**Wheeled seafloor rover that can also swim**

**Who and why**
- Marine science and training teams need to cross sand near a seabed base, look around, collect rocks and return without a diver.
- The rover works on a tether from a surface console.

**What it must do**
- Roll on sand at 0.15 m/s or more and turn on the spot.
- Carry 2 kg of rock.
- Lift off the floor in sea water with that load, swim in any direction, right itself and hang within 10° of level.
- Look ahead, tilting at least 45° up and down. Give a second view all round from at least 650 mm above the floor. Light the way.
- Keep its propulsion still at power-up or if a motor driver loses its command.

**Limits**
- 750 mm long, 650 mm wide and 900 mm high, without tether.
- At most 40 kg in air, for two people to carry.
- Ground clearance of at least 40 mm.
- Salt water and sand, to 150 m depth.

**Loads**
- Tether: 640 N from astern.
- Hand carry: 190 N at the front, 360 N at the rear.
- Push on the raised view: 100 N.
- Fore-and-aft knock on a thruster: 200 N.

**Must fit**
- Console supply: isolated 165 V DC, 15 A at most, with a stop button. Rated running stays within 1,150 W.
- Tether: 12 mm, with a 16 mm eye on its strength member.
- Tracking beacon: 62 mm across, 360 mm long, 1.6 kg, self-powered.

**Volume and cost**
- 20 a year.
- A mid-priced professional tool: cost matters, but reliability comes first.

**Maker**
- A small marine equipment firm with sheet-metal, machining, welding, plastics, printing and electronics shops. Suppliers cast, mould, extrude, forge and finish metals, rubber and foam.

**Design reasoning**

## Heavy enough to roll, light enough to lift

Rolling needs weight on the wheels, and swimming needs none. Two kilograms of rock weigh about 12 N in water. If the rover were neutral when loaded, it would be 12 N light when empty and leave the sand. So it stays heavy in both states.

A first estimate gives 30 kg in air, but the drawn pieces come to 34.3 kg. I trim on the heavier figure. It displaces 31.4 litres, or 32.2 kg of sea water, which leaves 2.1 kg: 21 N heavy empty and 33 N loaded.

At 150 m the pressure is 150 × 1025 × 9.81 = 1.51 MPa.

## Layout choices

| Choice | Taken | Set aside, and why |
|---|---|---|
| Wheels | Six, rigid, skid-steered | Four steered wheels need four more moving joints in sand. They also leave 505 mm between axles, where a ridge can ground the belly |
| Wheel power | One motor a side, with chains | Six hub motors need six sealed cans and twelve lip seals, against two and four |
| Vertical thrust | One thruster in a well through the float | A second adds 1.5 A: 8.4 A × 165 V = 1,386 W, over the limit |
| Moving views | Camera turns inside a fixed clear ring | Turning the whole barrel needs a moving seal or a flexing lead |

Foam goes high and metal low, so that the rover rights itself. Two stern thrusters lie 224 mm apart for travel and heading. One side thruster lies 100 mm ahead of the middle, and the stern pair corrects the turn that it causes.

## Turning six wheels that don't steer

Wheels of 152 mm put the axles 76 mm up. The 58 mm drive cans leave 47 mm below them. A chain of 64 links on 11-tooth sprockets sets the axle spacing at 252.4 mm.

The worst turn under water is loaded, with the vertical thruster pressing down at about 60 N: 93 N, taken as spread over six wheels. The four end wheels scrub sideways. With friction of 0.7:

- scrub moment: 0.7 × 93 × 4/6 × 0.252 = 10.9 N m
- force a side, on a 456 mm track: 24 N
- torque a side: 24 × 0.076 = 1.8 N m

The motor gives 0.064 × 120 × 0.65 = 5.0 N m at 25 rpm, and I use 4.5. A 1.5 A limit holds the peak to 6.3 N m, under the gearbox's 8. If one chain takes all of that, it pulls 6.3 / 0.0169 = 373 N against a working load of 390 N.

The drive shaft runs in two ball bearings, behind two lip seals with grease between them. A floating bronze disc couples it to the middle axle, so the two needn't be in line. The axles run in water-lubricated acetal bushes. The end axles slide 8 mm to tension the chains, and a slotted trough guards the chains and lets sand out.

Plain blocks would leave a 10 mm slot under the skid, and the gaps at both ends of each end block open to 9 mm as it slides. So a 2 mm screen is milled round each block and drive mount. It stands 6 mm higher and leaves 4 mm, too little for a fingertip. On the end blocks it also reaches 11 mm past both ends, across the gaps. The skids stay level over the end blocks; turned up sooner, they would open a wedge over the front ones.

## Thrust through the float

Each thruster takes about 250 W and turns at 0.65 N m and 3000 rpm, which is 204 W at the shaft. I expect about 60 N from each. The vertical one loses some to its well and more where its jet meets the drive cans and housing. I estimate 35 to 42 N of net lift, still to be tested.

The drivers are bought for their behaviour. They stop within 0.1 s of losing pulses, and start only after 1 s of stop pulses.

## Two views that turn without end

The camera module weighs 22 g. Even 10 mm off its axis it needs only 0.002 N m, so the gearmotor's 0.2 N m is there for bearing and slip-ring drag. Two ball bearings carry the cradle, and a slip ring carries supply and video. One unit lies in the nose. The other stands on a pipe mast with its lens 740 mm up.

## Materials and processes at 20 a year

No piece repays a mould.

| Pieces | Material | Process and what it asks |
|---|---|---|
| Float, collar, trim floats | Closed-cell PVC foam, 200 kg/m³ | Routed, turned or sawn; rounded edges on the float |
| Skids, uprights, brackets, guards | 5052 sheet, 1.5, 3, 5 and 6 mm | Laser and bend; inside radii 1.5, 3, 7.5 and 9 mm |
| Deck | 6061, 5 mm | Laser; flat, with countersinks |
| Rails, bearing blocks, drive mounts | 6061 | Milled from bar |
| Housings, caps, camera barrels | 6061, anodised | Turned; round seal bores |
| Axles and shafts | 316 stainless | Turned; seal tracks ground and chromed |
| Wheels; bushes, hub caps, mast feet | HDPE; acetal | Turned |
| Windows; mast | Acrylic; PVC | Turned; made from pipe |
| Bin, propellers, ducts | PA12 | Powder printed; 3 mm bin walls |

Motors, bearings, seals, chains, tyres, lamps, connectors, converter and thruster drivers are bought.

## Keeping pull and power apart

The tether's strength member ends on a shackle and a lug under the deck. Its cores go on in a slack 240 mm whip to the housing. Everything at 165 V enters or leaves through the rear cap. Six kinds of connector have different key angles, so a plug of another kind stops before its contacts touch. Leads of one kind can be swapped, and must be marked. Ties hold the leads clear of the propellers.

## Building and servicing

1. Build each rail with axles, drive, chains and guard. Join the two by the cross tubes, then tension the chains.
2. Build the housing, pod, cameras and thrusters on the bench and test their seals.
3. Fit them, except the mast camera, to the frame and deck, and plug in the leads.
4. Set this on the chassis, then add wheels, float, bin, mast and beacon. The tether goes on last.

The tether comes off by one shackle pin and one plug. A thruster's mounting ring has a 50.8 mm opening, so the 50 mm housing draws out through it with three screws out.

## Verdicts

The model that follows still lacks three things asked for below: the wheel board's pull-downs, a stronger lift saddle and the link-loss stop. They hold up release.

| Target | Verdict |
|---|---|
| 0.15 m/s | Met by gearing: 25 rpm × π × 0.152 m = 0.20 m/s; pull on soft sand to be tested |
| Turn on the spot | Torque is enough under water, 1.8 of 4.5 N m, or 2.7 if the end wheels carry all; grip on soft sand to be tested |
| Collect rocks without a diver | Open: nothing on the rover picks them up. The buyer must say who fills the bin; if the rover must, it needs an arm |
| 2 kg of rock, lift-off | To be tested: 35 to 42 N against 33 N, before tether drag |
| Swim any way | Met in layout; control to be tested |
| Rights itself, within 10° | To be tested: estimated 5° bow down empty, 3° bow up loaded |
| Forward view ±45° | Met: clear from 57° down, at the bow rod, to 60° up |
| Raised view, 650 mm | Met: 740 mm, endless turn |
| Lighting | Met: two 20 W lamps |
| Propulsion still | Thrusters: met by their drivers' specification. Wheels: not shown; the wheel board needs pull-downs that stop both bridges when a control line is lost, then a test |
| 750 × 650 × 900 mm | Met: 678 × 577 × 794 mm at most, with the shackle on and the chains fully taken up |
| 40 kg | Met: 34.3 kg as drawn |
| Clearance 40 mm | Met: 47 mm |
| 150 m, salt and sand | To be tested. Housing hoop stress is 1.51 × 110 / (2 × 5) = 17 MPa; foam is graded for 190 m |
| Tether 640 N | Lug's eye met: 640 / (6 × 12) = 9 MPa, where 6061 yields at about 240; deck tail and uprights to be tested |
| Front carry 190 N | Met: 190 × 374 / 4 on a 12 mm rod gives 105 of 240 MPa |
| Rear carry 360 N | Met: 360 × 246 / 4 on a 20 × 2 mm tube gives 48 of 240 MPa |
| Mast push 100 N | Pipe 100 × 405 / 5370 = 7.5 MPa at its foot; lead hole, slit foot and screws to be tested |
| Thruster knock 200 N | Stern brackets met: a knock on the duct's lower rim, 200 × 152 mm, gives 136 MPa at the bracket's nut holes. In 5 mm sheet it would give 197 MPa, about the sheet's yield, so the brackets have a sheet size of their own, 6 mm, and 16 mm deck screws. To be tested in the deck and at the side thruster, whose bracket is twisted. Missed at the vertical thruster, which hangs on four 5 × 3 mm spokes: a knock on its tail puts 200 × 74 / 66 = 224 N on each, and 224 × 12 / 7.5 is about 360 MPa. The saddle needs thicker sheet or wider spokes |
| Supply | Peak met: 12.9 of 15 A. Rated running, 6.9 A or 1,139 W, is only 11 W under the limit, on estimated currents: to be measured, and the thrusters' full command lowered if it is over |
| Tether eye and beacon | Met: 6 mm shackle; 62 mm clamped foot |
| Cost | Not costed: parts and shop hours must be priced before release |

The trade-offs I accept, save where something must change:

- Lift margin is thin: 2 N at the least. This stays open: if the test falls short, the stern float must grow, and each litre of foam adds 8 N. Fresh water takes another 8 N, so there the rover carries only 1 kg, with its trim weights off.
- The chain has 17 N in hand at peak, on an assumed gear efficiency. Stall torque must be measured, and the 1.5 A limit lowered if it tops 6.5 N m.
- On dry concrete a turn needs about 7 N m a side, more than the peak. The rover is carried there.
- Without springs, some wheels lift on rough rock. Without brakes, only gear friction holds it.
- The 640 N tether load is 1.8 times the drawn loaded weight in air. That is too little for hoisting, which the brief doesn't ask for: two people carry the rover. A plate on the float's stern, over the shackle, forbids hoisting it by the tether.
- Stopping the motors when the link to the surface fails is missed. It depends on controller firmware that is still to be written, and that must stop them all within 0.5 s. It must be written, and tested by cutting the link with all motors running, before anyone works near the powered rover.

design.py (build123d, millimetres) builds the pieces and their assembly, and ends with product, the parts list, where each made piece names the folder of its shop programs. Its other words: bodies: what moves as one, the first standing still; joins: how the copies of a body hold; joints: a tree, each at 0 in the pose drawn; couples: gears, screws, belts and cables; rolls: how it runs on the floor; cables: drawn only; order: each copy with the way it comes from, and how far; show: about six seconds of the product at work; along: threaded on before the wire is fixed; carries: the load of its use; yearly: how many are made in a year; spec: the ratings, loads, sizes and flows of such a product; drives: what moves each axis; tools: tool points with their payload. Part 1 of 5:

FILE: design.py
"""Six-wheeled seafloor rover: a four-thruster inspection vehicle on a skid-steered chassis, with sample bin, camera mast and beacon."""

import math
from collections import defaultdict
from typing import NamedTuple

from build123d import *


# ---- Shop standards
THIN, SHEET, PLATE, HEAVY = 1.5, 3, 5, 6
BEND_R = {THIN: 1.5, SHEET: 3, PLATE: 7.5, HEAVY: 9}
LEAD_IN, SLIP, PUSH, PRESS, END_PLAY = 0.5, 0.05, 0.02, 0.01, 0.2
EDGE_BREAK = 0.3  # on frame pieces too long to tumble: milled on the rails, brushed on sheet
SEAL_PLAY = 0.15  # of a spigot in its seal bore; hard anodising takes 0.08 of it
COARSE = {2.5: 0.45, 3: 0.5, 4: 0.7, 5: 0.8, 6: 1, 8: 1.25}
CLEAR = {2.5: 2.9, 3: 3.4, 4: 4.5, 5: 5.5, 6: 6.6}
SINK = {3: 6.8, 4: 9, 5: 11.3}  # ISO 10642 heads
CLINCH = {5: (6.4, 8.7, 2), 6: (8.7, 11, 4)}  # hole, body, height
GROOVE = {1.5: (1.2, 2), 2.5: (2, 3)}  # O-ring cord: depth from the bore and width, for 20% squeeze
BEARINGS = {"6802": (15, 24, 5, 17.9), "6900": (10, 22, 6, 13.8), "6901": (12, 24, 6, 15.8)}  # bore, outside, width, inner ring
GLAND_D, GLAND_PITCH, GLAND_L, GLAND_H = 10, 1, 7, 18  # M10 x 1
SOCKET_H, SLEEVE_Z, SLEEVE_T = 18, 8, 2.5
CONNECTORS = {  # stem, its pitch and length, hexagon, locking sleeve, height over the plug, contacts
    "Tether": (15.88, 1.411, 14, 19, 22, 50, 7),  # 5/8-18 UNF
    "Thruster": (11.11, 1.27, 14, 16, 18, 42, 4),  # 7/16-20 UNF
    "Camera": (GLAND_D, GLAND_PITCH, GLAND_L, 13, 15, 34, 8),
    "Pod": (GLAND_D, GLAND_PITCH, GLAND_L, 13, 15, 34, 6),
    "Two-pin": (GLAND_D, GLAND_PITCH, GLAND_L, 13, 15, 34, 2),
    "Drive": (GLAND_D, GLAND_PITCH, GLAND_L, 13, 15, 34, 2),
}
# Each kind has two keys, so many degrees apart. They stop a wrong plug 5 before its contacts could touch
KEYS_APART = {"Tether": 120, "Thruster": 90, "Camera": 75, "Pod": 105, "Two-pin": 135, "Drive": 165}
FED_BY_PLUG = ("Tether", "Drive")  # the live side of each pair has the sleeves, so these sockets have the pins
LEAD_D, WHIP_D, TETHER_D = 5, 10, 12
WASHERS = {3: (7, 3.2, 0.5), 4: (9, 4.3, 0.8), 5: (10, 5.3, 1), 6: (12, 6.4, 1.6), 8: (16, 8.4, 1.6)}  # ISO 7089: outside, bore, thickness
TOOTHED_WASHERS = {3: (6, 3.2, 0.4), 4: (8, 4.3, 0.5)}  # DIN 6798
LOCK_NUTS = {4: (7, 3.2, 5), 6: (10, 5.2, 7), 8: (13, 6.8, 9.2)}  # across flats, hexagon, height

# ---- Wheels and chassis
WHEEL_D, WHEEL_W, WHEEL_Y, WHEEL_SHOULDER, WHEEL_CROWN = 152, 50, 203, 12, 2
RIM_D, RIM_RECESS, WHEEL_BOSS, TYRE_GROOVES, TYRE_GROOVE = 100, 4, 46, (-10, -4, 4, 10), 1.5
RIM_RIB, TYRE_STRETCH = (106, 10), 2.5
CHAIN_PITCH, LINKS, TEETH, ROLLER_D, TOOTH_W, LINK_H, CHAIN_GAP, CHAIN_W = 9.525, 64, 11, 5.08, 4.3, 9, 4.78, 12  # ANSI 35
CHAIN_R = CHAIN_PITCH / 2 / math.sin(math.pi / TEETH)
AXLE_Z, AXLE_PITCH = WHEEL_D / 2, (LINKS - TEETH) / 2 * CHAIN_PITCH
AXLES = {"front": AXLE_PITCH, "middle": 0, "rear": -AXLE_PITCH}
HUB_D, HUB_H, HUB_PILOT_D, HUB_PILOT_H, HUB_THREAD, HUB_THREAD_L = 38, 10, 22, 17.5, 8, 28
WHEEL_STEP, AXLE_RELIEF = 22, HUB_THREAD - 1.8
HUB_NUT_H = WASHERS[HUB_THREAD][2] + LOCK_NUTS[HUB_THREAD][2]
AXLE_D, AXLE_Y0, AXLE_Y1 = 12, 133, WHEEL_Y + WHEEL_STEP  # 12 h9 bright bar
TANG_W, TANG_L, DISC_D, DISC_L, DISC_GAP, DISC_SLOT = 5, 4.5, 20, 12, 0.5, (5.1, 4.3)  # Oldham coupling
WHEEL_PIN_D, WHEEL_PIN_L, WHEEL_PIN_Y = 4, 32, WHEEL_Y + 4
WHEEL_SLOT = (WHEEL_PIN_L + 5, WHEEL_PIN_D + 0.1, WHEEL_PIN_Y + WHEEL_PIN_D / 2 - WHEEL_Y)
RAIL_L, RAIL_W, RAIL_H, RAIL_Y, RAIL_UNDER = 600, 20, 35, 180, 14
RAIL_BOTTOM = AXLE_Z - RAIL_UNDER
RAIL_TOP = RAIL_BOTTOM + RAIL_H
BUSH_D, BUSH_L, BUSH_FLANGE_D, BUSH_FLANGE, BUSH_PLAY, BUSH_PRESS = 15, 10, 18, 3, 0.18, 0.08
BLOCK_L, BLOCK_H, BLOCK_Y, BLOCK_T = 80, 30, 129, 14
BLOCK_W, POST_X, POST_L, POST_H, BLOCK_SOCKET = RAIL_Y - BLOCK_Y, 34, 12, 10, 4
SCREEN_L, SCREEN_H, SCREEN_T, SCREEN_Z = 102, 42, 2, 7  # keeps fingers off the chains: 4 under the skid, and 1 in front of the chain guard
TAKE_UP, SLIDER_H, NUT_GROOVE = (-2, 6), 20, (8.2, 6)  # the end axles slide so far to tension the chains
RAIL_POCKET, RAIL_POCKET_X = (136, 20, 16), 115
TUBE_D, TUBE_WALL, TUBE_L = 20, 2, 2 * (BLOCK_Y + BLOCK_SOCKET) - 1
TUBE_BOSS, TUBE_BOLT_Y = 14, 123  # the boss on each bearing block's back, and the bolt through boss and tube
SPROCKET_L, SPROCKET_HUB, SPROCKET_PIN, TOOTH_Z = 15, 20, 11, 3
SPROCKET_Y = [BLOCK_Y + BLOCK_T + BUSH_FLANGE + 0.5 + k * SPROCKET_L for k in (0, 1)]
PIN_D, PIN_L = 3, 16

# ---- Wheel drive, along z from the head's outer face, y down
DRIVE_Y, DRIVE_D, DRIVE_WAIST, DRIVE_ROOM, DRIVE_L, DRIVE_FLOOR = 116, 58, 45, 40, 114, 3
HEAD_FLANGE, HEAD_L, HEAD_PILOT_D, HEAD_PILOT_H, HEAD_WEB, HEAD_RING, HEAD_FLAT = 16, 30, 26, 3.5, 12, -21, 27.5
DRIVE_SEALS = {"Lip seal 12": ((12, 22, 7), -3.5), "Inner lip seal 12": ((12, 19, 5), -9.5)}  # size and floor; grease between the two
DRIVE_SCREW_R, MOUNT_SCREW_X, DOWEL_R, DOWEL_L, DRIVE_WIRE_R, DRIVE_WIRE_D, WIRE_BUSH = 26, 19, 15.5, 8, 17.5, 4, (3.2, 20)
MOTOR_D, MOTOR_L, MOTOR_SHAFT, MOTOR_SHAFT_L, MOTOR_PILOT, MOTOR_SCREW_R, MOTOR_PLATE = 32, 72, 8, 17, 16, 13, 5
DRIVE_SCREWS = MOTOR_SCREWS = (45, 135, 225, 315)
MOTOR_OUTLET, MOTOR_OUTLET_Z, MOTOR_PLUG, MOTOR_PLUG_Z = (5, 4, 5), -68, (6.5, 4, 20), -48  # width, height over the motor's case, length; middle
KEY_W, KEY_L, KEY_Z, KEYWAY_TO, KEYWAY_END = 3, 12, 2.4, 5.4, -19  # DIN 6885 section 3 x 3
DRIVE_COLLAR, DRIVE_END = 17.5, -32.5
DISC_Z = AXLE_Y0 - DRIVE_Y - DISC_GAP - DISC_L

# ---- Frame
SIDE_PLATE_L, SIDE_PLATE_H, SIDE_PLATE_W, SIDE_PLATE_T = 50, 35, 20, 4
SIDE_PLATE_X, SIDE_BOLT_X, SIDE_BOLT_H, SIDE_SPARE_H, SIDE_SCREW_X, SIDE_SCREW_Y = 126, 18, 27, 9, 15, 184.5
SIDE_PLATES = {1: (-SIDE_PLATE_X, SIDE_PLATE_X), -1: (-SIDE_PLATE_X, AXLE_PITCH)}
SKID_Y, SKID_IN, SKID_Z, SKID_TOP = 190, 115, RAIL_TOP + SIDE_PLATE_T, 138
SKID_X0, SKID_X1, SKID_TIP, SOLE_TIP, SKID_RISE = -300, 300, 32, 26, 45  # level over the end blocks, as the chain guard's lid
ROW_D, SKID_ROW, SKID_ROW_Z, UPRIGHT_ROW, UPRIGHT_ROW_X, UPRIGHT_EYE = 3, range(-87, 180, 20), 122, range(160, 301, 20), (186, 216), (212, 230, 8)  # spare holes
NUMBER_PLATE, NUMBER_PLATE_AT = (28, 16), (208, 300)
WARNING_PLATE = (80, 20)
FLOOR_Z = SKID_Z + SHEET
UPRIGHT_X0, UPRIGHT_X1, UPRIGHT_Y, UPRIGHT_Z, UPRIGHT_LEG, UPRIGHT_TAB = 180, 230, SKID_Y - SHEET, 110, 25, 34
UPRIGHT_FOOT = [(196, 120), (212, 128)]
UPRIGHT_HEAD = [(190, 165), (211, 165)]
BEAM_X0, BEAM_Z, BEAM_Y, BEAM_TAB_Y, BEAM_TAB_H, BEAM_LIP = 185, 164, 180, 115, 40, 18
BEAM_BOLTS = [(171, 181), (171, 195)]
CROSS_X, CROSS_L, CROSS_W, CROSS_H, CROSS_BOLTS = (-80, -205), 292, 40, 15, (123, 137)
DECK_Z, DECK_T, DECK_X0, DECK_X1, DECK_Y, DECK_EAR, DECK_HIP = 317, 5, -324, 262, 150, 176, -254
DECK_TOP = DECK_Z + DECK_T
WEIGHT, WEIGHT_AT, WEIGHT_SCREW_X = (50, 25, 15), (-268, 166), 15
TRIM_FLOAT_VIEW = [(138, 0), (138, -30), (172, -105), (192, -105), (230, -42), (230, 0)]  # x, and z from the deck; 3 or more clear of duct, camera clamp and its screw
TRIM_FLOAT_W, TRIM_FLOAT_Y, STERN_FLOAT, STERN_FLOAT_X = 88, 60, (126, 132, 60), -129
GUARD_X, GUARD_Z, GUARD_IN, GUARD_OUT, GUARD_LIP = 301, 47.5, 139, 177.5, 196  # chain guard: ends, floor, inner and outer wall, flange
GUARD_GAP, GUARD_NOTCH, GUARD_SLOT, GUARD_SLOT_PITCH, GUARD_SLOTS = 1, (14, 5), (3, 20), 24, 24
GUARD_SCREWS = [(s * x, RAIL_Y + RAIL_W / 2) for x in (20, 192) for s in (1, -1)]
ANODE_Y, ANODE_D, ANODE_H = 85, 26, 8
STRAP_HOLE, STRAP_RISE, SKID_STRAP_X, SKID_STRAP_Y, BEAM_STRAP = 4.8, 4, (-262, -143), 125, (203, 40)  # cable ties
DECK_STRAPS = {"mast camera": (120, -8), "left lamp": (104, 8)}
CLAMP_T, CLAMP_WALL, CLAMP_SLIT, CLAMP_EAR, CLAMP_FOOT, CLAMP_FEET = 8, 6, 4, 7, 13, (-14, 14)

# ---- Float and bin
FLOAT_X0, FLOAT_X1, FLOAT_Y, FLOAT_H, FLOAT_SWEEP = -330, 303, 186, 55, 11
FLOAT_CORNER, FLOAT_LOBE, FLOAT_TOP_R, FLOAT_LOW_R, SLOT_W = 42, 36, 12, 8, 78
FLOAT_TOP = DECK_TOP + FLOAT_H
FOAM_GRADE = "rigid closed-cell PVC buoyancy foam, 200 kg/m3, for 190 m of sea"
WELL_X, WELL_D, WELL_R = 23, 104, 6
FLOAT_BOLT_X, FLOAT_BOLT_Y, SLEEVE_D, SLEEVE_WALL = (209, -182), 123, 10, 1.5
BOLT_WELL_D, BOLT_WELL = 13, 5
FLOAT_BOLTS = [(x, s * FLOAT_BOLT_Y) for x in FLOAT_BOLT_X for s in (1, -1)]
BIN_X, BIN_Y, BIN_KNEE, BIN_HALF_MID, BIN_HALF_END, BIN_CORNER = -193, 286, 186, 145, 119, 30
BIN_TOP, BIN_LOW, BIN_RIM, BIN_SKIRT, BIN_WALL = 393, 351, 12, 16, 3
BIN_GRIP_L, BIN_GRIP_H, BIN_DRAIN = 102, 23, (111, 160, 5)
POCKET_Z, POCKET_IN, POCKET_HALF, POCKET_Y0, POCKET_Y1, POCKET_R = 203, 192, 101, 212, 264, 20

# ---- Mast and beacon
MAST_X, MAST_D, MAST_WALL, MAST_TOP = 249, 48.3, 3.7, 640  # 1 1/2 inch schedule 40 pipe
MAST_HOLE_Z, MAST_HOLE, MAST_HOLE_TURN = 412, (30, 20), 30
MAST_VENT_Z, MAST_VENT_D, MAST_VENT_TURN = 520, 4, -110
FOOT_FLOOR, FOOT_STEP, FOOT_WELL, FOOT_WALL, MAST_FOOT_H, BEACON_FOOT_H = 8, 12.5, 38, 4.5, 52, 82
FOOT_PATTERN = [(x, y) for x in (-9, 9) for y in (-9, 9)]
MAST_Z = DECK_TOP + FOOT_STEP
SLIT_W, SLIT_L, CUP_SLIT_L, NECK_SLIT_L = 4, 30, 35, 16
COLLAR_D, COLLAR_H, COLLAR_Z = 95, 48, 572
CUPHOLDER_D, CUPHOLDER_LIP, CUPHOLDER_NECK, CUPHOLDER_WAY, CUPHOLDER_H = 82, 86, 54, 40, 67
CUPHOLDER_Z, CUP_RECESS = COLLAR_Z + COLLAR_H, 2
BEACON_X, BEACON_D, BEACON_TOP, BEACON_HEAD = 169, 62, 694, 46
TIE_Z, TIE_H, TIE_WALL, TIE_WAIST, TIE_FILLET = 548, 16, 5, 16, 4
BAND_W, BAND_T = 12, 0.7

# ---- Thruster, along z from the mouth of its housing
SEAL_BORE = 45
HOUSING_D, HOUSING_L, FLANGE_D, FLANGE_T, FLANGE_SCREW_R = 50, 82, 64, 10, 29
NOSE_SCREWS, BRACKET_SCREWS = (0, 120, 240), (60, 180, 300)
STATOR_D, STATOR_BORE, STATOR_L, STATOR_Z, ROTOR_D, ROTOR_BORE, ROTOR_L = 44, 25, 40, -50, 24, 13, 36
TAIL_BEARING_Z, SPIGOT_L, NOSE_FLANGE, NOSE_D, NOSE_L = -60, 7, 4, 28, 30
CHAMBER_D, CHAMBER_Z, TAIL_FLANGE, TAIL_SCREW_R, PHASE_HOLE_R, PHASE_PLUG = 38, -64, 4, 22, 15, (18, 11.5, 5.5)
THRUSTER_SEALS = {"Lip seal 10": ((10, 22, 7), 17), "Inner lip seal 10": ((10, 19, 7), 6)}  # size and floor; grease between the two
PROP_PITCH, PROP_Z, PROP_HUB_L, PROP_BORE, PROP_PIN_Z, BLADES = 68, 32, 18, 8, 34, 3
SAND_TRAP_D, SAND_TRAP_L = 21, 7  # the hub's spigot runs in the mouth of the nose and flings sand off the seal
BLADE_ROWS = [(10, 20, 8), (16, 23, 6.4), (24, 28, 4.6), (34, 33, 3.2), (43, 30, 2.4), (49, 16, 1.8)]  # radius, chord, thickness
BLADE_EDGE, BLADE_FILLET, PROP_THREAD, PROP_THREAD_L, PROP_RELIEF = 1, 1.5, 6, 13, 4.6
FAIRING_D, FAIRING_SKIRT, FAIRING_BORE = 66, 3, NOSE_D + 0.4
DUCT_D, DUCT_BORE, DUCT_Z0, DUCT_Z1, STRUT_W = 116, 104, 22, 66, 6
THRUSTER_Z, STERN_X, STERN_Y, SIDE_X, SIDE_Y, LIFT_Z = 220, -238, 112, 100, 66, 307
BRACKET_RING, BRACKET_W, BRACKET_FOOT = 72, 50, -46
BRACKET_DROP = DECK_Z - THRUSTER_Z
BRACKET_BOLTS = [(BRACKET_DROP, y, -36) for y in (-15, 15)]
SADDLE_W, SADDLE_KNEE, SADDLE_Y, SADDLE_SPOKE, SADDLE_WINDOW = 38, 64, 96, 5, 53
SADDLE_BOLTS = [(x, y, DECK_Z - LIFT_Z) for x in (-10, 10) for y in (-85, 85)]

# ---- Cameras, along z from the mouth of the motor cup
CAM_D, CUP_L, CUP_FLOOR, LID_L, CAM_BORE = 76, 72, 7, 32, 54
CAM_SEAL, CAM_LAND, CAM_THREAD, CAM_PITCH, CAM_SPIGOT, CAM_SEAT, CAM_RELIEF = 70, 6, 66, 1.5, 17, 20, 3
NOSE_WINDOW, MAST_WINDOW = 70, 38
VENT_WASHER = (7.5, 1)  # under the screw that shuts each lid's test port
WINDOW_PLAY = 0.4  # on land and thread: acrylic grows 0.1 more than its cup in the sun, and 0.28 when soaked
DRUM_D, DRUM_NECK, DRUM_BEARING_Z, DRUM_GRUB_Z, MODULE_D, MODULE_L = 30, 15, -14, 3.5, 19, 34
SLIP_RING_D, SLIP_RING_T, DATUM_D, DATUM_L, DATUM_R = 38, 3.7, 2, 6, 29.5
BULKHEAD_Z, BULKHEAD_WEB, WIRE_HOLE_R, WIRE_HOLE_D = -23, 5, 21, 8
TILT_MOTOR_D, TILT_MOTOR_L, TILT_SHAFT, TILT_SHAFT_L, TILT_PILOT, TILT_SCREW_X = 20, 34, 4, 28, 7, 7.5
NOSE_CAM, NOSE_CLAMP_Y, MAST_CAM_Z = (250, 15, 216), 78, 721
LAMP_X, LAMP_Y, LAMP_Z, LAMP_D, LAMP_BEZEL, LAMP_L, LAMP_CLAMP_X = 198, 128, 284, 40, 48, 72, 244
FIXED_CAM, FIXED_CAM_D, FIXED_CAM_L, FIXED_CAM_BAND, FIXED_CAM_SEAM = (106, -150, 228), 30, 90, (17, 22), 60
HANGER_X, HANGER_W, HANGER_Y, HANGER_Z, HANGER_BOLT_Z = 156, 44, -184, 248, (266, 292)
HANGER_HEAD = [(HANGER_X + x, -158) for x in (-11, 11)]

# ---- Electronics housing, along z from the rear cap's outer face, y up
HULL_X, HULL_Z, HULL_D, HULL_BORE, HULL_SEAL, HULL_L = -262, 177, 110, 98, 100, 232
CAP_FLANGE, CAP_L, CAP_FLOOR, CAP_ROOM, CAP_SCREW_Z, CAP_RINGS, CAP_SCREWS = 8, 32, 14, 78, 14, (21, 27), (90, 210, 330)
HULL_MOUTH, HULL_MOUTH_Z = 101.4, 16.5  # wider than the O-rings, so that the screw holes can't nick them
PRY_GROOVE = (105, 2.5)  # under each cap's flange, for two levers
PORT_R = {"rear": 32, "front": 33}
REAR_RING = {"port thruster": 15, "starboard thruster": 165, "side thruster": 235, "lift thruster": 305}
FRONT_RING = {"right lamp": 0, "mast camera": 60, "left lamp": 120, "nose camera": 180, "pod": 240, "fixed camera": 300}
REAR_PORTS, FRONT_PORTS = (
    {name: (PORT_R[end] * math.cos(math.radians(a)), PORT_R[end] * math.sin(math.radians(a))) for name, a in ring.items()} for end, ring in (("rear", REAR_RING), ("front", FRONT_RING))
)
REAR_PORTS["tether"] = (0, 30)  # all that carries 165 V is on the rear cap
PORT_KINDS = {"tether": "Tether", "thruster": "Thruster", "camera": "Camera", "pod": "Pod", "lamp": "Two-pin"}
VENT_AT, DEPTH_AT, BOND_AT = (0, -10), (0, 10), (-16, 0)  # on the front cap
TRAY_W, TRAY_T, TRAY_TOP, TRAY_END, TRAY_FOOT_W, TRAY_FOOT_H, TRAY_FOOT_T = 70, 8, -6, 200, 44, 22, 10
TRAY_SCREWS, TRAY_FOOT_TOP = [(-12, 1), (12, 1)], TRAY_TOP - TRAY_T + TRAY_FOOT_H
EARTH_AT, TAG_T, TAG_L = [(19, 21), (-19, 21)], 0.8, {3: 10, 4: 14}
THRUSTER_EARTHS = {"port thruster": (6.5, 13.5, 0), "starboard thruster": (-6.5, 13.5, 180), "lift thruster": (5, -33, 90), "side thruster": (-5, -33, 90)}  # stud, and the turn of its tag
PROBE, PROBE_Y = (12, 6, 6), -44.5
CONVERTER, CONVERTER_Z, CONVERTER_HOLES = (57.9, 36.8, 12.7), 62, [(-23.6, -13.1), (23.6, 13.1)]  # quarter brick
DRIVER, DRIVER_EAR, DRIVER_HOLES = (28, 50, 14), 3.5, [(0, -29), (0, 29)]
DRIVERS = {"port thruster": (15, 78), "starboard thruster": (-15, 78), "lift thruster": (15, 156), "side thruster": (-15, 156)}
BOARD_T, BOARD_CORNER, BOARD_HOLE, STANDOFF_L, STANDOFF_THREAD = 1.6, 2, 3.2, 8, 6
BOARD, BOARD_Z = (72, 106), 146
BOARD_HOLES = [(x, y) for x in (-30, 30) for y in (-47, 27)] + [(0, 48)]
BOARD_PLUGS = {
    "supply": (-20, 44), "tether": (13, 48), "depth sensor": (26, 39), "drivers": (-31.5, 4), "rear probe": (31, 12), "front probe": (31, -6),
    "mast camera": (13, -47), "nose camera": (13, -39), "fixed camera": (-6, -39), "pod": (-13, -48), "left lamp": (30, -36), "right lamp": (-22, -38),
}
POWER_BOARD, POWER_STANDOFF_L, POWER_CRIMP = (72, 58), 20, 14  # over the converter; the wires end this high, in their plugs
POWER_HOLES = [(x, y) for x in (-22, 22) for y in (-24.5, 24.5)]
POWER_PLUGS = {"tether": (0, 19), "converter": (12, -17), "port thruster": (19, -4), "lift thruster": (7, -4), "side thruster": (-7, -4), "starboard thruster": (-19, -4)}

# ---- Wheel driver pod, along z from its cap's outer face, y up
POD_AT, POD_D, POD_L, POD_FLANGE, POD_ROOM, POD_FLOOR, POD_SCREW_R = (85, -132, 134), 58, 163, 7, 44, 14, 26
POD_SCREWS = (45, 135, 225, 315)
POD_GLANDS = {"supply": (0, 14), "right": (14, 0), "left": (-14, 0)}
POD_BOLT_Y, POD_FOOT_W, POD_FOOT_L, POD_FOOT_HOLE = -14, 13, 25, 17
SLED_SCREWS, SLED_TOP = [(-6.5, -15), (6.5, -15)], -6
POD_BOARD, POD_BOARD_Z = (36, 84), 84
POD_BOARD_HOLES = [(x, y) for x in (-13, 13) for y in (-37, 37)]
POD_PLUGS = {"supply": (0, 15), "right": (8, 27), "left": (-8, 27)}

# ---- Tether
SHACKLE_AT, SHACKLE_D, SHACKLE_JAW, SHACKLE_L, TETHER_DROOP = (-310, 0, 292), 6, 13, 24, 20
LUG_T, LUG_R, LUG_END, LUG_DEPTH, LUG_SCREWS = 12, 10, -248, 18, (-308, -283, -258)
EYE_BORE, EYE_WIRE, GRIP_D, GRIP_L, WHIP_AT = 16, 5, 22, 70, 14
WHIP_BIGHT = [(-413, 0, 203), (-403, 0, 148), (-347, 0, 148)]  # the corners that the whip's slack rounds
WRAP_AT, WRAP_R, WRAP_D, WRAP_ARC = (-4, -175, 198), 56, 22, 100
CLIP_T, CLIP_W, CLIP_BOLT_Z = 0.8, 12, 120

X, Y, Z = Vector(1, 0, 0), Vector(0, 1, 0), Vector(0, 0, 1)
ON = (Align.CENTER, Align.CENTER, Align.MIN)
UNDER = (Align.CENTER, Align.CENTER, Align.MAX)


# ======== Features


class Drilled(NamedTuple):
    """A drilled hole. kind: plain, tap or ream. A blind one has its full size to depth, and the drill goes on beyond."""

    at: tuple
    along: Vector
    d: float
    depth: float
    kind: str = "plain"
    blind: bool = False
    sink: float = 0
    fine: float = 0

    @property
    def pitch(self):
        return self.fine or COARSE[self.d]

    @property
    def drill_d(self):
        if self.kind == "tap":
            step = 0.25 if self.d > 13 else 0.05
            return round(round((self.d - self.pitch) / step) * step, 2)
        return self.d - (0.25 if self.d > 13 else 0.2) if self.kind == "ream" else self.d

    @property
    def drill_depth(self):
        return self.depth + (2 * self.pitch if self.kind == "tap" else 1 if self.kind == "ream" else 0)


def drill(holes):
    """Cuts the holes from the part being built."""
    cutters = []
    for hole in holes:
        mouth = Plane(hole.at, z_dir=hole.along)
        cutters.append(Solid.make_cylinder(hole.d / 2, hole.depth, mouth))
        if hole.sink:
            cutters.append(Solid.make_cone(hole.sink / 2, hole.d / 2, (hole.sink - hole.d) / 2, mouth))
        if hole.blind:
            cutters.append(Solid.make_cylinder(hole.drill_d / 2, hole.drill_depth, mouth))
            cutters.append(Solid.make_cone(hole.drill_d / 2, 0, 0.3 * hole.drill_d, mouth.offset(hole.drill_depth)))
    add(cutters, mode=Mode.SUBTRACT)


def outline(*corners):
    """A closed sketch through (u, v) corners. A third number rounds that corner, or chamfers it if it is negative."""
    with BuildSketch() as sketch:
        with BuildLine():
            Polyline(*[c[:2] for c in corners], close=True)
        make_face()
        for u, v, size in (c for c in corners if len(c) > 2):
            corner = sketch.vertices().sort_by_distance((u, v, 0))[0]
            fillet(corner, size) if size > 0 else chamfer(corner, -size)
    return sketch.sketch


def section(*rows):
    """Half the section of a turned piece, through (diameter, z) rows, for revolving about z."""
    return Plane.XZ * outline(*[(d / 2, *rest) for d, *rest in rows])


def ring_groove(bore, z, cord, play=SEAL_PLAY):
    """Rows of an O-ring groove in a spigot that enters that bore, with z rising."""
    depth, width = GROOVE[cord]
    return [(bore - play, z - width / 2), (bore - 2 * depth, z - width / 2), (bore - 2 * depth, z + width / 2), (bore - play, z + width / 2)]


def seal_seats(seals, mouth):
    """Rows of the stepped bore for a pair of lip seals, from its mouth down."""
    rows = []
    for (_, d, _), floor in seals.values():
        rows += [(d, mouth, -LEAD_IN), (d, floor)]
        mouth = floor
    return rows


def folded(plane, *points, t=SHEET):
    """The edge view of bent sheet along its middle line, on that plane."""
    with BuildSketch() as sketch:
        with BuildLine():
            FilletPolyline(*points, radius=BEND_R[t] + t / 2)
        trace(line_width=t)
    return plane * sketch.sketch


def edges_broken(blank):
    """Flat or bent sheet with the cut edges of its outline, windows and slots broken. Both sides are followed from their largest face, round the bends."""
    with BuildPart() as part:
        add(blank)
        beside = defaultdict(list)
        for face in part.faces():
            for edge in face.edges():
                beside[edge].append(face)
        skin, rim = list(part.faces().sort_by(SortBy.AREA)[-2:]), []
        for face in skin:
            rim += [edge for wire in face.inner_wires() if wire.edges().filter_by(GeomType.LINE) for edge in wire.edges()]
            for edge in face.outer_wire().edges():
                other = next(f for f in beside[edge] if f != face)
                if other.normal_at(edge @ 0.5).dot(face.normal_at(edge @ 0.5)) < 0.99:
                    rim.append(edge)
                elif other not in skin:
                    skin.append(other)
        chamfer(rim, EDGE_BREAK)
    return part.part


def block(x0, x1, y0, y1, z0, z1, mode=Mode.ADD):
    with Locations(((x0 + x1) / 2, (y0 + y1) / 2, (z0 + z1) / 2)):
        Box(abs(x1 - x0), abs(y1 - y0), abs(z1 - z0), mode=mode)


def rod(d, z0, z1, mode=Mode.ADD):
    with Locations((0, 0, (z0 + z1) / 2)):
        Cylinder(d / 2, abs(z1 - z0), mode=mode)


def hexagon(across, z):
    with BuildSketch(Plane.XY.offset(z)) as sketch:
        RegularPolygon(across / 2, 6, major_radius=False)
    return sketch.sketch


def polar(r, angle, z=0):
    return (r * math.cos(math.radians(angle)), r * math.sin(math.radians(angle)), z)


def tube(d, bore, length):
    with BuildPart() as part:
        with BuildSketch():
            Circle(d / 2)
            Circle(bore / 2, mode=Mode.SUBTRACT)
        extrude(amount=length)
    return part.part


# ======== Float and bin


def float_plan():
    side = [(FLOAT_X0, FLOAT_Y, FLOAT_CORNER), (FLOAT_X1 - FLOAT_SWEEP, FLOAT_Y, FLOAT_CORNER), (FLOAT_X1, SLOT_W / 2, FLOAT_LOBE), (BEACON_X, SLOT_W / 2)]
    rim = outline(*[(x, -y, *r) for x, y, *r in side], *side[::-1])
    with BuildSketch() as plan:
        add(rim)
        with Locations((BEACON_X, 0)):
            Circle(SLOT_W / 2, mode=Mode.SUBTRACT)
    return plan.sketch


FLOAT_HOLES = [Drilled((x, y, FLOAT_H), -Z, SLEEVE_D + 0.2, FLOAT_H) for x, y in FLOAT_BOLTS]


def make_float():
    """Of FOAM_GRADE under polyurethane paint, like the mast collar."""
    with BuildPart() as part:
        extrude(float_plan(), FLOAT_H, dir=Z)
        fillet(part.edges().group_by(Axis.Z)[-1], FLOAT_TOP_R)
        fillet(part.edges().group_by(Axis.Z)[0], FLOAT_LOW_R)
        # The well is the duct of the lift thruster, with a bell mouth at each end.
        with Locations((WELL_X, 0)):
            Hole(WELL_D / 2)
        fillet([edge for end in (0, -1) for edge in part.faces().sort_by(Axis.Z)[end].inner_wires()[0].edges()], WELL_R)
        drill(FLOAT_HOLES)
        drill([hole._replace(d=BOLT_WELL_D, depth=BOLT_WELL) for hole in FLOAT_HOLES])
    return part.part


def make_float_sleeve():
    return tube(SLEEVE_D, SLEEVE_D - 2 * SLEEVE_WALL, FLOAT_H - BOLT_WELL)


def bin_plan(inset):
    """The bowed outline of the bin's rim, drawn in by inset."""
    end, middle, y = BIN_HALF_END - inset, BIN_HALF_MID - inset, BIN_Y - inset
    with BuildSketch() as plan:
        with BuildLine():
            for s in (1, -1):
                ThreePointArc((s * end, -s * y), (s * middle, 0), (s * end, s * y))
                Line((s * end, s * y), (-s * end, s * y))
        make_face()
        fillet(plan.vertices(), BIN_CORNER - inset)
    return plan.sketch


def bin_layer(inset, top, bottom):
    """What lies between two depths under the rim, which is level over the float and falls away over the pockets."""
    ridge = [(-BIN_Y - 1, BIN_LOW), (-BIN_KNEE, BIN_TOP, 60), (BIN_KNEE, BIN_TOP, 60), (BIN_Y + 1, BIN_LOW)]
    view = Plane.YZ * outline(*[(y, z - bottom, *r) for y, z, *r in ridge], *[(y, z - top, *r) for y, z, *r in ridge[::-1]])
    with BuildPart() as part:
        extrude(bin_plan(inset), 2 * BIN_TOP, dir=Z)
        extrude(view, BIN_HALF_MID + 1, both=True, mode=Mode.INTERSECT)
    return part.part


def bin_pocket(wall):
    """The tapered left pocket, or with a wall the room in it."""
    far, half, r = BIN_Y - BIN_RIM + BIN_WALL + 1 - wall, BIN_HALF_END - BIN_RIM + BIN_WALL + 1 - wall, POCKET_R - wall
    mouth = [(half + 12, POCKET_IN + wall, r), (half, far, r)]
    floor = [(POCKET_HALF + 5 - wall, POCKET_Y0 + wall, r), (POCKET_HALF - wall, POCKET_Y1 - wall, r)]
    with BuildPart() as part:
        loft([Plane.XY.offset(z) * outline(*side, *[(-x, y, r) for x, y, r in side[::-1]]) for side, z in ((floor, POCKET_Z + wall), (mouth, BIN_TOP + 1))], ruled=True)
        fillet(part.edges().group_by(Axis.Z)[0], 12 - wall)
    return part.part


def make_bin():
    with BuildPart() as hollow:
        add(bin_layer(BIN_WALL, BIN_WALL, BIN_SKIRT + 1))
        extrude(bin_plan(BIN_RIM - BIN_WALL - 1.5), 2 * BIN_TOP, dir=Z, mode=Mode.SUBTRACT)
    with BuildPart() as pocket:
        add(bin_pocket(0))
        add(bin_layer(-1, -60, BIN_SKIRT / 2), mode=Mode.SUBTRACT)
    with BuildSketch() as tray:
        add(bin_plan(BIN_RIM))
        Rectangle(2 * BIN_HALF_MID, 2 * (BIN_KNEE - 6), mode=Mode.INTERSECT)
        fillet(tray.vertices(), 14)
    rim, room = bin_layer(0, 0, BIN_SKIRT), bin_pocket(BIN_WALL)
    with BuildPart() as part:
        add(rim)
        fillet([e for face in part.faces() if face.normal_at().Z > 0.5 for e in face.edges() if abs(e.center().X) > 1 or abs(e.center().Y) > BIN_Y - 1], 4)
        add(hollow.part, mode=Mode.SUBTRACT)
        extrude(Plane.XY.offset(FLOAT_TOP + BIN_WALL) * tray.sketch, BIN_SKIRT, dir=Z, mode=Mode.SUBTRACT)
        with PolarLocations(0, 2):
            add(pocket.part)
            add(room, mode=Mode.SUBTRACT)
        # A grip at each end
        for s in (1, -1):
            with BuildSketch(Plane.XZ.offset(-s * BIN_Y)):
                with Locations((0, BIN_LOW - 4 - BIN_GRIP_H / 2)):
                    RectangleRounded(BIN_GRIP_L, BIN_GRIP_H, 3)
            extrude(amount=2.5, both=True)
        # Two bosses stand on the float's sleeves
        with Locations(*[(FLOAT_BOLT_X[1] - BIN_X, s * FLOAT_BOLT_Y, FLOAT_TOP + BIN_WALL) for s in (1, -1)]):
            Cylinder(BOLT_WELL_D / 2 - 0.5, BOLT_WELL + BIN_WALL, align=UNDER)
            Hole(CLEAR[6] / 2)
        with Locations((0, 0, FLOAT_TOP + BIN_WALL)), GridLocations(2 * BIN_DRAIN[0], 2 * BIN_DRAIN[1], 2, 2):
            Hole(BIN_DRAIN[2] / 2, BIN_WALL)
        # Drains of the pockets
        drill([Drilled((x, s * (POCKET_Y0 + POCKET_Y1) / 2, POCKET_Z), Z, 6, BIN_WALL) for x in (-60, 0, 60) for s in (1, -1)])
    return part.part


# ======== Wheels and chassis; round pieces lie along z, which points outboard


def rim_seat(less):
    """Rows of the rim and its rib, which keeps the tyre on, with z rising."""
    rib, z0, z1 = RIM_RIB[0], (WHEEL_W - RIM_RIB[1]) / 2, (WHEEL_W + RIM_RIB[1]) / 2
    return [(d - less, z) for d, z in ((RIM_D, RIM_RECESS), (RIM_D, z0 - 3), (rib, z0), (rib, z1), (RIM_D, z1 + 3), (RIM_D, WHEEL_W - RIM_RECESS))]


def make_wheel():
    bore, far = AXLE_D + 2 * SLIP, WHEEL_W - RIM_RECESS
    with BuildPart() as part:
        outside = [(WHEEL_BOSS, 0, 1), (WHEEL_BOSS, RIM_RECESS), *rim_seat(0), (WHEEL_BOSS, far), (WHEEL_BOSS, WHEEL_W, 1)]
        revolve(section((bore, 0), *outside, (HUB_PILOT_D, WHEEL_W), (HUB_PILOT_D, WHEEL_STEP), (bore, WHEEL_STEP)), Axis.Z)
        # The drive pin lies in this slot
        with BuildSketch():
            SlotOverall(*WHEEL_SLOT[:2])
        extrude(amount=WHEEL_SLOT[2], mode=Mode.SUBTRACT)
    return part.part


def make_tyre():
    edge, wall = WHEEL_D / 2 - WHEEL_CROWN, RIM_D / 2 + RIM_RECESS
    with BuildPart() as part:
        with BuildSketch(Plane.XZ) as sketch:
            with BuildLine():
                ThreePointArc((edge, 0), (WHEEL_D / 2, WHEEL_W / 2), (edge, WHEEL_W))
                Polyline((edge, 0), (wall, 0), *[(d / 2, z) for d, z in rim_seat(TYRE_STRETCH)], (wall, WHEEL_W), (edge, WHEEL_W))
            make_face()
            fillet(sketch.vertices().group_by(Axis.X)[-1], WHEEL_SHOULDER)
            with Locations(*[(WHEEL_D / 2, WHEEL_W / 2 + z) for z in TYRE_GROOVES]):
                Rectangle(2 * TYRE_GROOVE, TYRE_GROOVE, mode=Mode.SUBTRACT)
        revolve(axis=Axis.Z)
    return part.part


HUB_HOLE = Drilled((0, 0, -HUB_PILOT_H), Z, HUB_THREAD, HUB_THREAD_L - HUB_NUT_H + 2.3, "tap", blind=True)


def make_hub_cap():
    with BuildPart() as part:
        pilot = HUB_PILOT_D - 0.2
        revolve(section((0, -HUB_PILOT_H), (pilot, -HUB_PILOT_H, -1), (pilot, 0), (HUB_D, 0), (HUB_D, HUB_H, 4), (0, HUB_H)), Axis.Z)
        drill([HUB_HOLE])
    return part.part


AXLE_L = AXLE_Y1 - AXLE_Y0
AXLE_HOLES = [Drilled((AXLE_D / 2, 0, y - AXLE_Y0), -X, d, AXLE_D, "ream") for y, d in [*((y + SPROCKET_PIN, PIN_D) for y in SPROCKET_Y), (WHEEL_PIN_Y, WHEEL_PIN_D)]]


def axle_section():
    tip, relief = AXLE_L + HUB_THREAD_L, AXLE_RELIEF
    stud = [(relief, AXLE_L), (relief, AXLE_L + 3), (HUB_THREAD, AXLE_L + 3), (HUB_THREAD, tip, -1), (0, tip)]
    return section((0, -TANG_L), (AXLE_D, -TANG_L, -LEAD_IN), (AXLE_D, AXLE_L, -LEAD_IN), *stud)


def make_axle():
    """The six are alike; the tang of the middle ones engages the coupling disc."""
    with BuildPart() as part:
        revolve(axle_section(), Axis.Z)
        for s in (1, -1):
            block(-AXLE_D, AXLE_D, s * TANG_W / 2, s * AXLE_D, -TANG_L, 0, Mode.SUBTRACT)
        drill(AXLE_HOLES)
    return part.part


def disc_section():
    return section((0, 0), (DISC_D, 0, -LEAD_IN), (DISC_D, DISC_L, -LEAD_IN), (0, DISC_L))


def make_coupling_disc():
    """Floats between the tangs of drive shaft and axle, so that the two needn't be in line."""
    width, depth = DISC_SLOT
    with BuildPart() as part:
        revolve(disc_section(), Axis.Z)
        block(-width / 2, width / 2, -DISC_D, DISC_D, 0, depth, Mode.SUBTRACT)
        block(-DISC_D, DISC_D, -width / 2, width / 2, DISC_L - depth, DISC_L, Mode.SUBTRACT)
    return part.part


def make_bush():
    with BuildPart() as part:
        bore, seat = AXLE_D + BUSH_PLAY, BUSH_D + BUSH_PRESS
        revolve(section((bore, -BUSH_FLANGE, -0.3), (BUSH_FLANGE_D, -BUSH_FLANGE), (BUSH_FLANGE_D, 0), (seat, 0), (seat, BUSH_L, -LEAD_IN), (bore, BUSH_L, -0.3)), Axis.Z)
    return part.part


HUB_PIN_HOLE = [Drilled((SPROCKET_HUB / 2, 0, SPROCKET_PIN), -X, PIN_D, SPROCKET_HUB, "ream")]


def make_axle_collar():
    with BuildPart() as part:
        bore = AXLE_D + SLIP
        revolve(section((bore, 0, -0.3), (SPROCKET_HUB, 0, -0.3), (SPROCKET_HUB, SPROCKET_L, -0.3), (bore, SPROCKET_L, -0.3)), Axis.Z)
        drill(HUB_PIN_HOLE)
    return part.part


def make_sprocket():
    with BuildPart() as part:
        with BuildSketch(Plane.XY.offset(TOOTH_Z)):
            Circle(CHAIN_R + 2.2)
            with PolarLocations(CHAIN_R, TEETH):
                Circle(ROLLER_D / 2 + 0.05, mode=Mode.SUBTRACT)
                Polygon((-1, -2.35), (3, -4.6), (3, 4.6), (-1, 2.35), align=None, mode=Mode.SUBTRACT)
        extrude(amount=TOOTH_W)
        rod(SPROCKET_HUB, 0, SPROCKET_L)
        Hole((AXLE_D + SLIP) / 2)
        drill(HUB_PIN_HOLE)
    return part.part


def make_chain():
    """The bushes that lie between the teeth are left out"""
    run = AXLE_PITCH / CHAIN_PITCH
    half = [(k * CHAIN_PITCH - AXLE_PITCH, CHAIN_R) if k < run else polar(CHAIN_R, 90 - (k - run) * 360 / TEETH)[:2] for k in range(LINKS // 2)]
    pins = [(s * (x + AXLE_PITCH / 2), s * y) for x, y in half for s in (1, -1)]
    with BuildPart() as part:
        with BuildSketch(Plane.XY.offset(CHAIN_GAP / 2)):
            SlotCenterToCenter(AXLE_PITCH, 2 * CHAIN_R + 0.75 * LINK_H)
            SlotCenterToCenter(AXLE_PITCH, 2 * CHAIN_R - 0.75 * LINK_H, mode=Mode.SUBTRACT)
            with Locations(*pins):
                RegularPolygon(LINK_H / 2, 8, rotation=22.5)
        extrude(amount=(CHAIN_W - CHAIN_GAP) / 2)
        mirror(about=Plane.XY)
        with Locations(*[p for p in pins if abs(p[0]) < AXLE_PITCH / 2 - 1.5 * CHAIN_PITCH]):
            Cylinder(ROLLER_D / 2, CHAIN_W - 1)
    return part.part


# The rail's origin is on the middle axle, in its inner face.
RAIL_SEAT = Drilled((0, 0, 0), Y, BUSH_D, RAIL_W, "ream", sink=BUSH_D + 2 * LEAD_IN)
RAIL_BLOCK_HOLES = [Drilled((s * POST_X, 0, 0), Y, 5, 14, "tap", blind=True) for s in (1, -1)]
RAIL_TOP_HOLES = [
    Drilled((e * x + s * SIDE_SCREW_X, SIDE_SCREW_Y - RAIL_Y, RAIL_TOP - AXLE_Z), -Z, 4, RAIL_TOP - AXLE_Z - SLIDER_H / 2, "tap")
    for x in (SIDE_PLATE_X, AXLE_PITCH) for e in (1, -1) for s in (1, -1)
]
RAIL_GUARD_HOLES = [Drilled((x, y - RAIL_Y, -RAIL_UNDER), Z, 4, 8, "tap", blind=True) for x, y in GUARD_SCREWS]


def rail_slots():
    """Round-ended slots as (middle, length, width, from y, to y): at each end the slider's channel, the ways of axle and screws, and the grooves that keep the nuts from turning."""
    middle, travel = AXLE_PITCH + sum(TAKE_UP) / 2, TAKE_UP[1] - TAKE_UP[0]
    slots = [(RAIL_POCKET_X, *RAIL_POCKET[:2], 0, RAIL_POCKET[2]), (middle, BLOCK_L + travel + SLIDER_H, SLIDER_H + END_PLAY, 0, BUSH_L), (middle, travel + AXLE_D + 1, AXLE_D + 1, BUSH_L, RAIL_W)]
    for x in (middle - POST_X, middle + POST_X):
        slots += [(x, travel + 12, NUT_GROOVE[0], RAIL_W - NUT_GROOVE[1], RAIL_W), (x, travel + CLEAR[5], CLEAR[5], BUSH_L, RAIL_W - NUT_GROOVE[1])]
    return [(s * x, *rest) for x, *rest in slots for s in (1, -1)]


def make_rail():
    with BuildPart() as part:
        block(-RAIL_L / 2, RAIL_L / 2, 0, RAIL_W, -RAIL_UNDER, RAIL_H - RAIL_UNDER)
        chamfer(part.edges(), EDGE_BREAK)
        for x, length, width, y0, y1 in rail_slots():
            with BuildSketch(Plane.XZ.offset(-y1)):
                with Locations((x, 0)):
                    SlotOverall(length, width)
            extrude(amount=y1 - y0, mode=Mode.SUBTRACT)
        drill([RAIL_SEAT, *RAIL_BLOCK_HOLES, *RAIL_TOP_HOLES, *RAIL_GUARD_HOLES])
    return part.part


SLIDER_HOLES = [Drilled((0, 0, 0), Z, BUSH_D, BUSH_L, "ream", sink=BUSH_D + 2 * LEAD_IN), *(Drilled((s * POST_X, 0, 0), Z, CLEAR[5], BUSH_L) for s in (1, -1))]


def make_slider():
    """Carries an end axle's outer bush in the rail's channel. It is clamped with the bearing block"""
    with BuildPart() as part:
        Box(BLOCK_L, SLIDER_H, BUSH_L, align=ON)
        drill(SLIDER_HOLES)
    return part.part


def axle_bridge(back, socket_d, post_heights, boss=0, screen=BLOCK_L):
    """Bridges the sprockets and carries the inner bush; its back lies at z = back, and the boss stands on that. A low post stands between the two runs of a chain.

    The screen stands out alike above and below, so that a block fits either way up.
    """
    with BuildPart() as part:
        with BuildSketch(Plane.XY.offset(back)):
            RectangleRounded(BLOCK_L, BLOCK_H, 2)
        extrude(amount=BLOCK_T - back)
        with BuildSketch(Plane.XY.offset(SCREEN_Z)):
            RectangleRounded(screen, SCREEN_H, 2)
        extrude(amount=SCREEN_T)
        if boss:
            with BuildSketch(Plane.XY.offset(back)):
                RectangleRounded(BLOCK_H, BLOCK_H, 2)
            extrude(amount=-boss)
        with BuildSketch():
            for x, height in zip((-POST_X, POST_X), post_heights):
                with Locations((x, 0)):
                    RectangleRounded(POST_L, height, 2)
        extrude(amount=BLOCK_W)
        drill([Drilled((0, 0, BLOCK_T), -Z, BUSH_D, BLOCK_T, sink=BUSH_D + 2 * LEAD_IN), Drilled((0, 0, back - boss), Z, socket_d, BLOCK_SOCKET - back + boss, sink=socket_d + 2 * LEAD_IN)])
        with GridLocations(2 * POST_X, 0, 2, 1):
            Hole(CLEAR[5] / 2)
    return part.part


TUBE_SOCKET, BLOCK_POSTS, MOUNT_POSTS, MOUNT_BACK = TUBE_D + 0.2, (POST_H, SLIDER_H - 1), (POST_H, POST_H), DRIVE_Y - BLOCK_Y
MOUNT_COUNTERBORE, POST_COUNTERBORE = (8, 4.5), (9.5, 6)
MOUNT_DRAIN = [Drilled((0, BLOCK_H / 2, DISC_Z + DISC_L / 2 + MOUNT_BACK), -Y, 8, BLOCK_H)]
BOSS_HOLES = [Drilled((0, BLOCK_H / 2, TUBE_BOLT_Y - BLOCK_Y), -Y, CLEAR[4], BLOCK_H)]
TUBE_HOLES = [Drilled((TUBE_D / 2, 0, TUBE_L / 2 + s * TUBE_BOLT_Y), -X, CLEAR[4], TUBE_D) for s in (1, -1)]


def make_bearing_block():
    bridge = axle_bridge(0, TUBE_SOCKET, BLOCK_POSTS, TUBE_BOSS, SCREEN_L)
    with BuildPart() as part:
        add(bridge)
        drill(BOSS_HOLES)
    return part.part


def make_drive_mount():
    bridge = axle_bridge(MOUNT_BACK, HEAD_PILOT_D, MOUNT_POSTS)
    with BuildPart() as part:
        add(bridge)
        with Locations(*[(s * MOUNT_SCREW_X, 0, BLOCK_T) for s in (1, -1)]):
            CounterBoreHole(CLEAR[4] / 2, MOUNT_COUNTERBORE[0] / 2, MOUNT_COUNTERBORE[1])
        drill([*MOUNT_DRAIN, *(Drilled((s * POST_X, 0, MOUNT_BACK), Z, *POST_COUNTERBORE) for s in (1, -1))])
    return part.part


def make_cross_tube():
    """Ties the rails together, 17.5 deep in each socket and bolted through it. Carried at its middle with 360 N, it bears 48 MPa."""
    with BuildPart() as part:
        rod(TUBE_D, 0, TUBE_L)
        Hole(TUBE_D / 2 - TUBE_WALL)
        drill(TUBE_HOLES)
    return part.part

def chain_guard(side):
    """A trough round both chains of a side, with the rail as its outer wall and the skid as its lid. The blocks screen the nips, and sand leaves by the slots"""
    floor, inner, outer, lip, end = GUARD_Z + THIN / 2, GUARD_IN + THIN / 2, GUARD_OUT - THIN / 2, RAIL_BOTTOM - THIN / 2, GUARD_X - THIN / 2
    top, relief = SKID_Z - GUARD_GAP, THIN + BEND_R[THIN] + 1
    with BuildPart() as part:
        extrude(folded(Plane.YZ, (inner, top), (inner, floor), (outer, floor), (outer, lip), (GUARD_LIP, lip), t=THIN), GUARD_X - relief, both=True)
        # The floor turns up at both ends.
        extrude(folded(Plane.XZ.offset(-GUARD_IN - relief), (-end, top), (-end, floor), (end, floor), (end, top), t=THIN), GUARD_OUT - GUARD_IN - 2 * relief, dir=Y)
        for s in (1, -1):
            low, wide = GUARD_Z + 2 * relief, RAIL_Y - GUARD_GAP
            extrude(Plane.YZ.offset(s * end) * outline((GUARD_IN, low, 2), (wide, low, 2), (wide, top, 3), (GUARD_IN, top, 3)), THIN / 2, both=True)
        # The inner wall passes close under the blocks, which back it against a knock, and under the skid's nuts.
        with BuildSketch(Plane.XZ.offset(-inner)):
            deep = top - AXLE_Z + BLOCK_H / 2 + GUARD_GAP
            with Locations((0, top)):
                RectangleRounded(BLOCK_L + 2 * GUARD_GAP, 2 * deep, 1)
            with Locations(*[(s * (AXLE_PITCH + TAKE_UP[0] + BLOCK_L / 2 - GUARD_GAP), top) for s in (1, -1)]):
                RectangleRounded(2 * BLOCK_L, 2 * deep, 1)
            with Locations(*[(x, top) for x in CROSS_X]):
                RectangleRounded(GUARD_NOTCH[0], 2 * GUARD_NOTCH[1], 1)
            Rectangle(2 * (GUARD_X - THIN), 4 * top, mode=Mode.INTERSECT)
        extrude(amount=THIN, both=True, mode=Mode.SUBTRACT)
        with BuildSketch(Plane.XY.offset(floor)):
            with Locations((0, (inner + outer) / 2)), GridLocations(GUARD_SLOT_PITCH, 0, GUARD_SLOTS, 1):
                SlotOverall(*GUARD_SLOT[::-1], rotation=90)
        extrude(amount=THIN, both=True, mode=Mode.SUBTRACT)
        drill([Drilled((x, y, RAIL_BOTTOM), -Z, CLEAR[4], THIN) for x, y in GUARD_SCREWS])
        if side < 0:
            mirror(about=Plane.XZ, mode=Mode.REPLACE)
    return part.part


def make_left_chain_guard():
    return edges_broken(chain_guard(1))


def make_right_chain_guard():
    return edges_broken(chain_guard(-1))


# The side plate's origin is its outer corner, on the rail.
SIDE_PLATE_HOLES = [Drilled((s * SIDE_BOLT_X, 0, z), Y, d, SIDE_PLATE_T) for z, d in ((SIDE_BOLT_H, CLEAR[5]), (SIDE_SPARE_H, ROW_D)) for s in (1, -1)] + [
    Drilled((s * SIDE_SCREW_X, SKID_Y + SIDE_PLATE_T - SIDE_SCREW_Y, SIDE_PLATE_T), -Z, CLEAR[4], SIDE_PLATE_T, sink=SINK[4]) for s in (1, -1)
]


def make_side_plate():
    with BuildPart() as part:
        t = SIDE_PLATE_T
        extrude(Plane.YZ * outline((0, 0), (SIDE_PLATE_W, 0), (SIDE_PLATE_W, t), (t, t), (t, SIDE_PLATE_H), (0, SIDE_PLATE_H)), SIDE_PLATE_L / 2, both=True)
        drill(SIDE_PLATE_HOLES)
    return part.part


# ======== Wheel drive

DRIVE_PORT = Drilled((0, -HEAD_FLAT, -HEAD_FLANGE / 2), Y, GLAND_D, GLAND_L + 1.5, "tap", blind=True, fine=GLAND_PITCH)
DRIVE_HEAD_HOLES = (
    [Drilled(polar(DRIVE_SCREW_R, a), -Z, CLEAR[3], HEAD_FLANGE) for a in DRIVE_SCREWS]
    + [Drilled((s * MOUNT_SCREW_X, 0, 0), -Z, 4, 9, "tap", blind=True) for s in (1, -1)]
    + [Drilled((s * DOWEL_R, 0, -HEAD_L), Z, PIN_D, DOWEL_L / 2, "ream", blind=True) for s in (1, -1)]
    + [Drilled((0, -DRIVE_WIRE_R, -HEAD_L), Z, DRIVE_WIRE_D, HEAD_L - HEAD_FLANGE / 2, blind=True), DRIVE_PORT]
)


def make_drive_head():
    """Carries the motor's socket, so that the motor is wired in the open before the can goes on."""
    seat, spigot, pilot, way = BEARINGS["6802"][1] + PUSH, SEAL_BORE - SEAL_PLAY, HEAD_PILOT_D - 2 * SLIP, AXLE_D + 2
    outside = [(spigot, -HEAD_L, -LEAD_IN), *ring_groove(SEAL_BORE, HEAD_RING, 1.5), (spigot, -HEAD_FLANGE), (DRIVE_D, -HEAD_FLANGE), (DRIVE_D, 0, -0.3), (pilot, 0), (pilot, HEAD_PILOT_H, -LEAD_IN)]
    seals = seal_seats(DRIVE_SEALS, HEAD_PILOT_H)
    inside = [(way, seals[-1][1]), (way, 1 - HEAD_WEB), (seat - 3, 1 - HEAD_WEB), (seat - 3, END_PLAY - HEAD_WEB), (seat, END_PLAY - HEAD_WEB), (seat, -HEAD_L, -LEAD_IN)]
    with BuildPart() as part:
        revolve(section(*outside, *seals, *inside), Axis.Z)
        block(-DRIVE_D, DRIVE_D, -DRIVE_D, -HEAD_FLAT, -HEAD_FLANGE, 0, Mode.SUBTRACT)
        drill(DRIVE_HEAD_HOLES)
    return part.part


CAN_MOUTH = -HEAD_FLANGE - END_PLAY  # short of the flange, so that the screws clamp the motor plate
DRIVE_CAN_HOLES = [Drilled(polar(DRIVE_SCREW_R, a, CAN_MOUTH), -Z, 3, 10, "tap", blind=True) for a in DRIVE_SCREWS]


def make_drive_can():
    shoulder, floor = -HEAD_L - MOTOR_PLATE, DRIVE_FLOOR - DRIVE_L
    outside = [(0, -DRIVE_L), (DRIVE_WAIST, -DRIVE_L, 2), (DRIVE_WAIST, shoulder - 7), (DRIVE_D, shoulder + 2), (DRIVE_D, CAN_MOUTH)]
    inside = [(SEAL_BORE, CAN_MOUTH, -0.8), (SEAL_BORE, shoulder), (DRIVE_ROOM, shoulder), (DRIVE_ROOM, floor), (0, floor)]
    with BuildPart() as part:
        revolve(section(*outside, *inside), Axis.Z)
        drill(DRIVE_CAN_HOLES)
    return part.part


MOTOR_PLATE_HOLES = (
    [Drilled(polar(MOTOR_SCREW_R, a, MOTOR_PLATE), -Z, CLEAR[3], MOTOR_PLATE, sink=SINK[3]) for a in MOTOR_SCREWS]
    + [Drilled((s * DOWEL_R, 0, MOTOR_PLATE), -Z, PIN_D + 0.1, MOTOR_PLATE) for s in (1, -1)]
    + [Drilled((0, -DRIVE_WIRE_R, MOTOR_PLATE), -Z, DRIVE_WIRE_D, MOTOR_PLATE)]
)


def make_motor_plate():
    with BuildPart() as part:
        d, bore = SEAL_BORE - SEAL_PLAY, MOTOR_PILOT + SLIP
        revolve(section((bore, 0), (d, 0, -LEAD_IN), (d, MOTOR_PLATE, -LEAD_IN), (bore, MOTOR_PLATE, -1.4)), Axis.Z)
        drill(MOTOR_PLATE_HOLES)
    return part.part


DRIVE_SHAFT_SOCKET = Drilled((0, 0, DRIVE_END), Z, MOTOR_SHAFT, MOTOR_SHAFT_L - 1.5, "ream", blind=True)
KEYWAY_RUN_OUT = [Drilled((DRIVE_COLLAR / 2, 0, KEYWAY_END), -X, KEY_W, (DRIVE_COLLAR - MOTOR_SHAFT) / 2 + 1)]
DRIVE_TANG_Z = DISC_Z - DISC_GAP


def drive_shaft_section(stock=0):
    """The seals' track, with this stock on its diameter, is plunge-ground and hard-chromed. The bearing next to the seals passes over it freely."""
    d, width, track, tip = BEARINGS["6802"][0] + PRESS / 2, BEARINGS["6802"][2], AXLE_D + stock, DRIVE_TANG_Z + TANG_L
    collar = [(d, width - HEAD_L), (DRIVE_COLLAR, width - HEAD_L), (DRIVE_COLLAR, -HEAD_WEB - width), (d, -HEAD_WEB - width)]
    return section((0, DRIVE_END), (d, DRIVE_END, -LEAD_IN), *collar, (d, -HEAD_WEB, -LEAD_IN), (track, -HEAD_WEB), (track, tip, -1), (0, tip))


def make_drive_shaft():
    with BuildPart() as part:
        revolve(drive_shaft_section(), Axis.Z)
        for s in (1, -1):
            block(s * TANG_W / 2, s * AXLE_D, -AXLE_D, AXLE_D, DRIVE_TANG_Z, DRIVE_TANG_Z + TANG_L, Mode.SUBTRACT)
        drill([DRIVE_SHAFT_SOCKET, *KEYWAY_RUN_OUT])
        block(0, KEYWAY_TO, -KEY_W / 2, KEY_W / 2, DRIVE_END, KEYWAY_END, Mode.SUBTRACT)
    return part.part


def gearmotor(d, length, pilot, shaft, holes):
    """Gearbox and motor behind the face at z = 0."""
    with BuildPart() as part:
        revolve(section((0, -length), (d - 2, -length, 1), (d - 2, -0.45 * length), (d, -0.45 * length), (d, 0, -0.3), (pilot, 0), (pilot, 2), (shaft + 0.1, 2), (shaft + 0.1, -8), (0, -8)), Axis.Z)
        drill(holes)
    return part.part


def d_shaft(d, length):
    with BuildPart() as part:
        rod(d, -7.9, length)
        block(d / 2 - 0.5, d, -d, d, length - 12, length, Mode.SUBTRACT)
    return part.part


WHEEL_MOTOR_HOLES = [Drilled(polar(MOTOR_SCREW_R, a), -Z, 3, 6.5, "tap") for a in MOTOR_SCREWS]


MOTOR_CASE_R = MOTOR_D / 2 - 1


def on_motor_case(size, z):
    """A low block whose hollow foot lies on the motor's case, on the side of the socket."""
    width, height, length = size
    with BuildPart() as part:
        with BuildSketch(Plane.XY.offset(z)):
            with Locations((0, -MOTOR_CASE_R)):
                RectangleRounded(width, 2 * height, 1)
            Circle(MOTOR_CASE_R, mode=Mode.SUBTRACT)
        extrude(amount=length / 2, both=True)
    return part.part
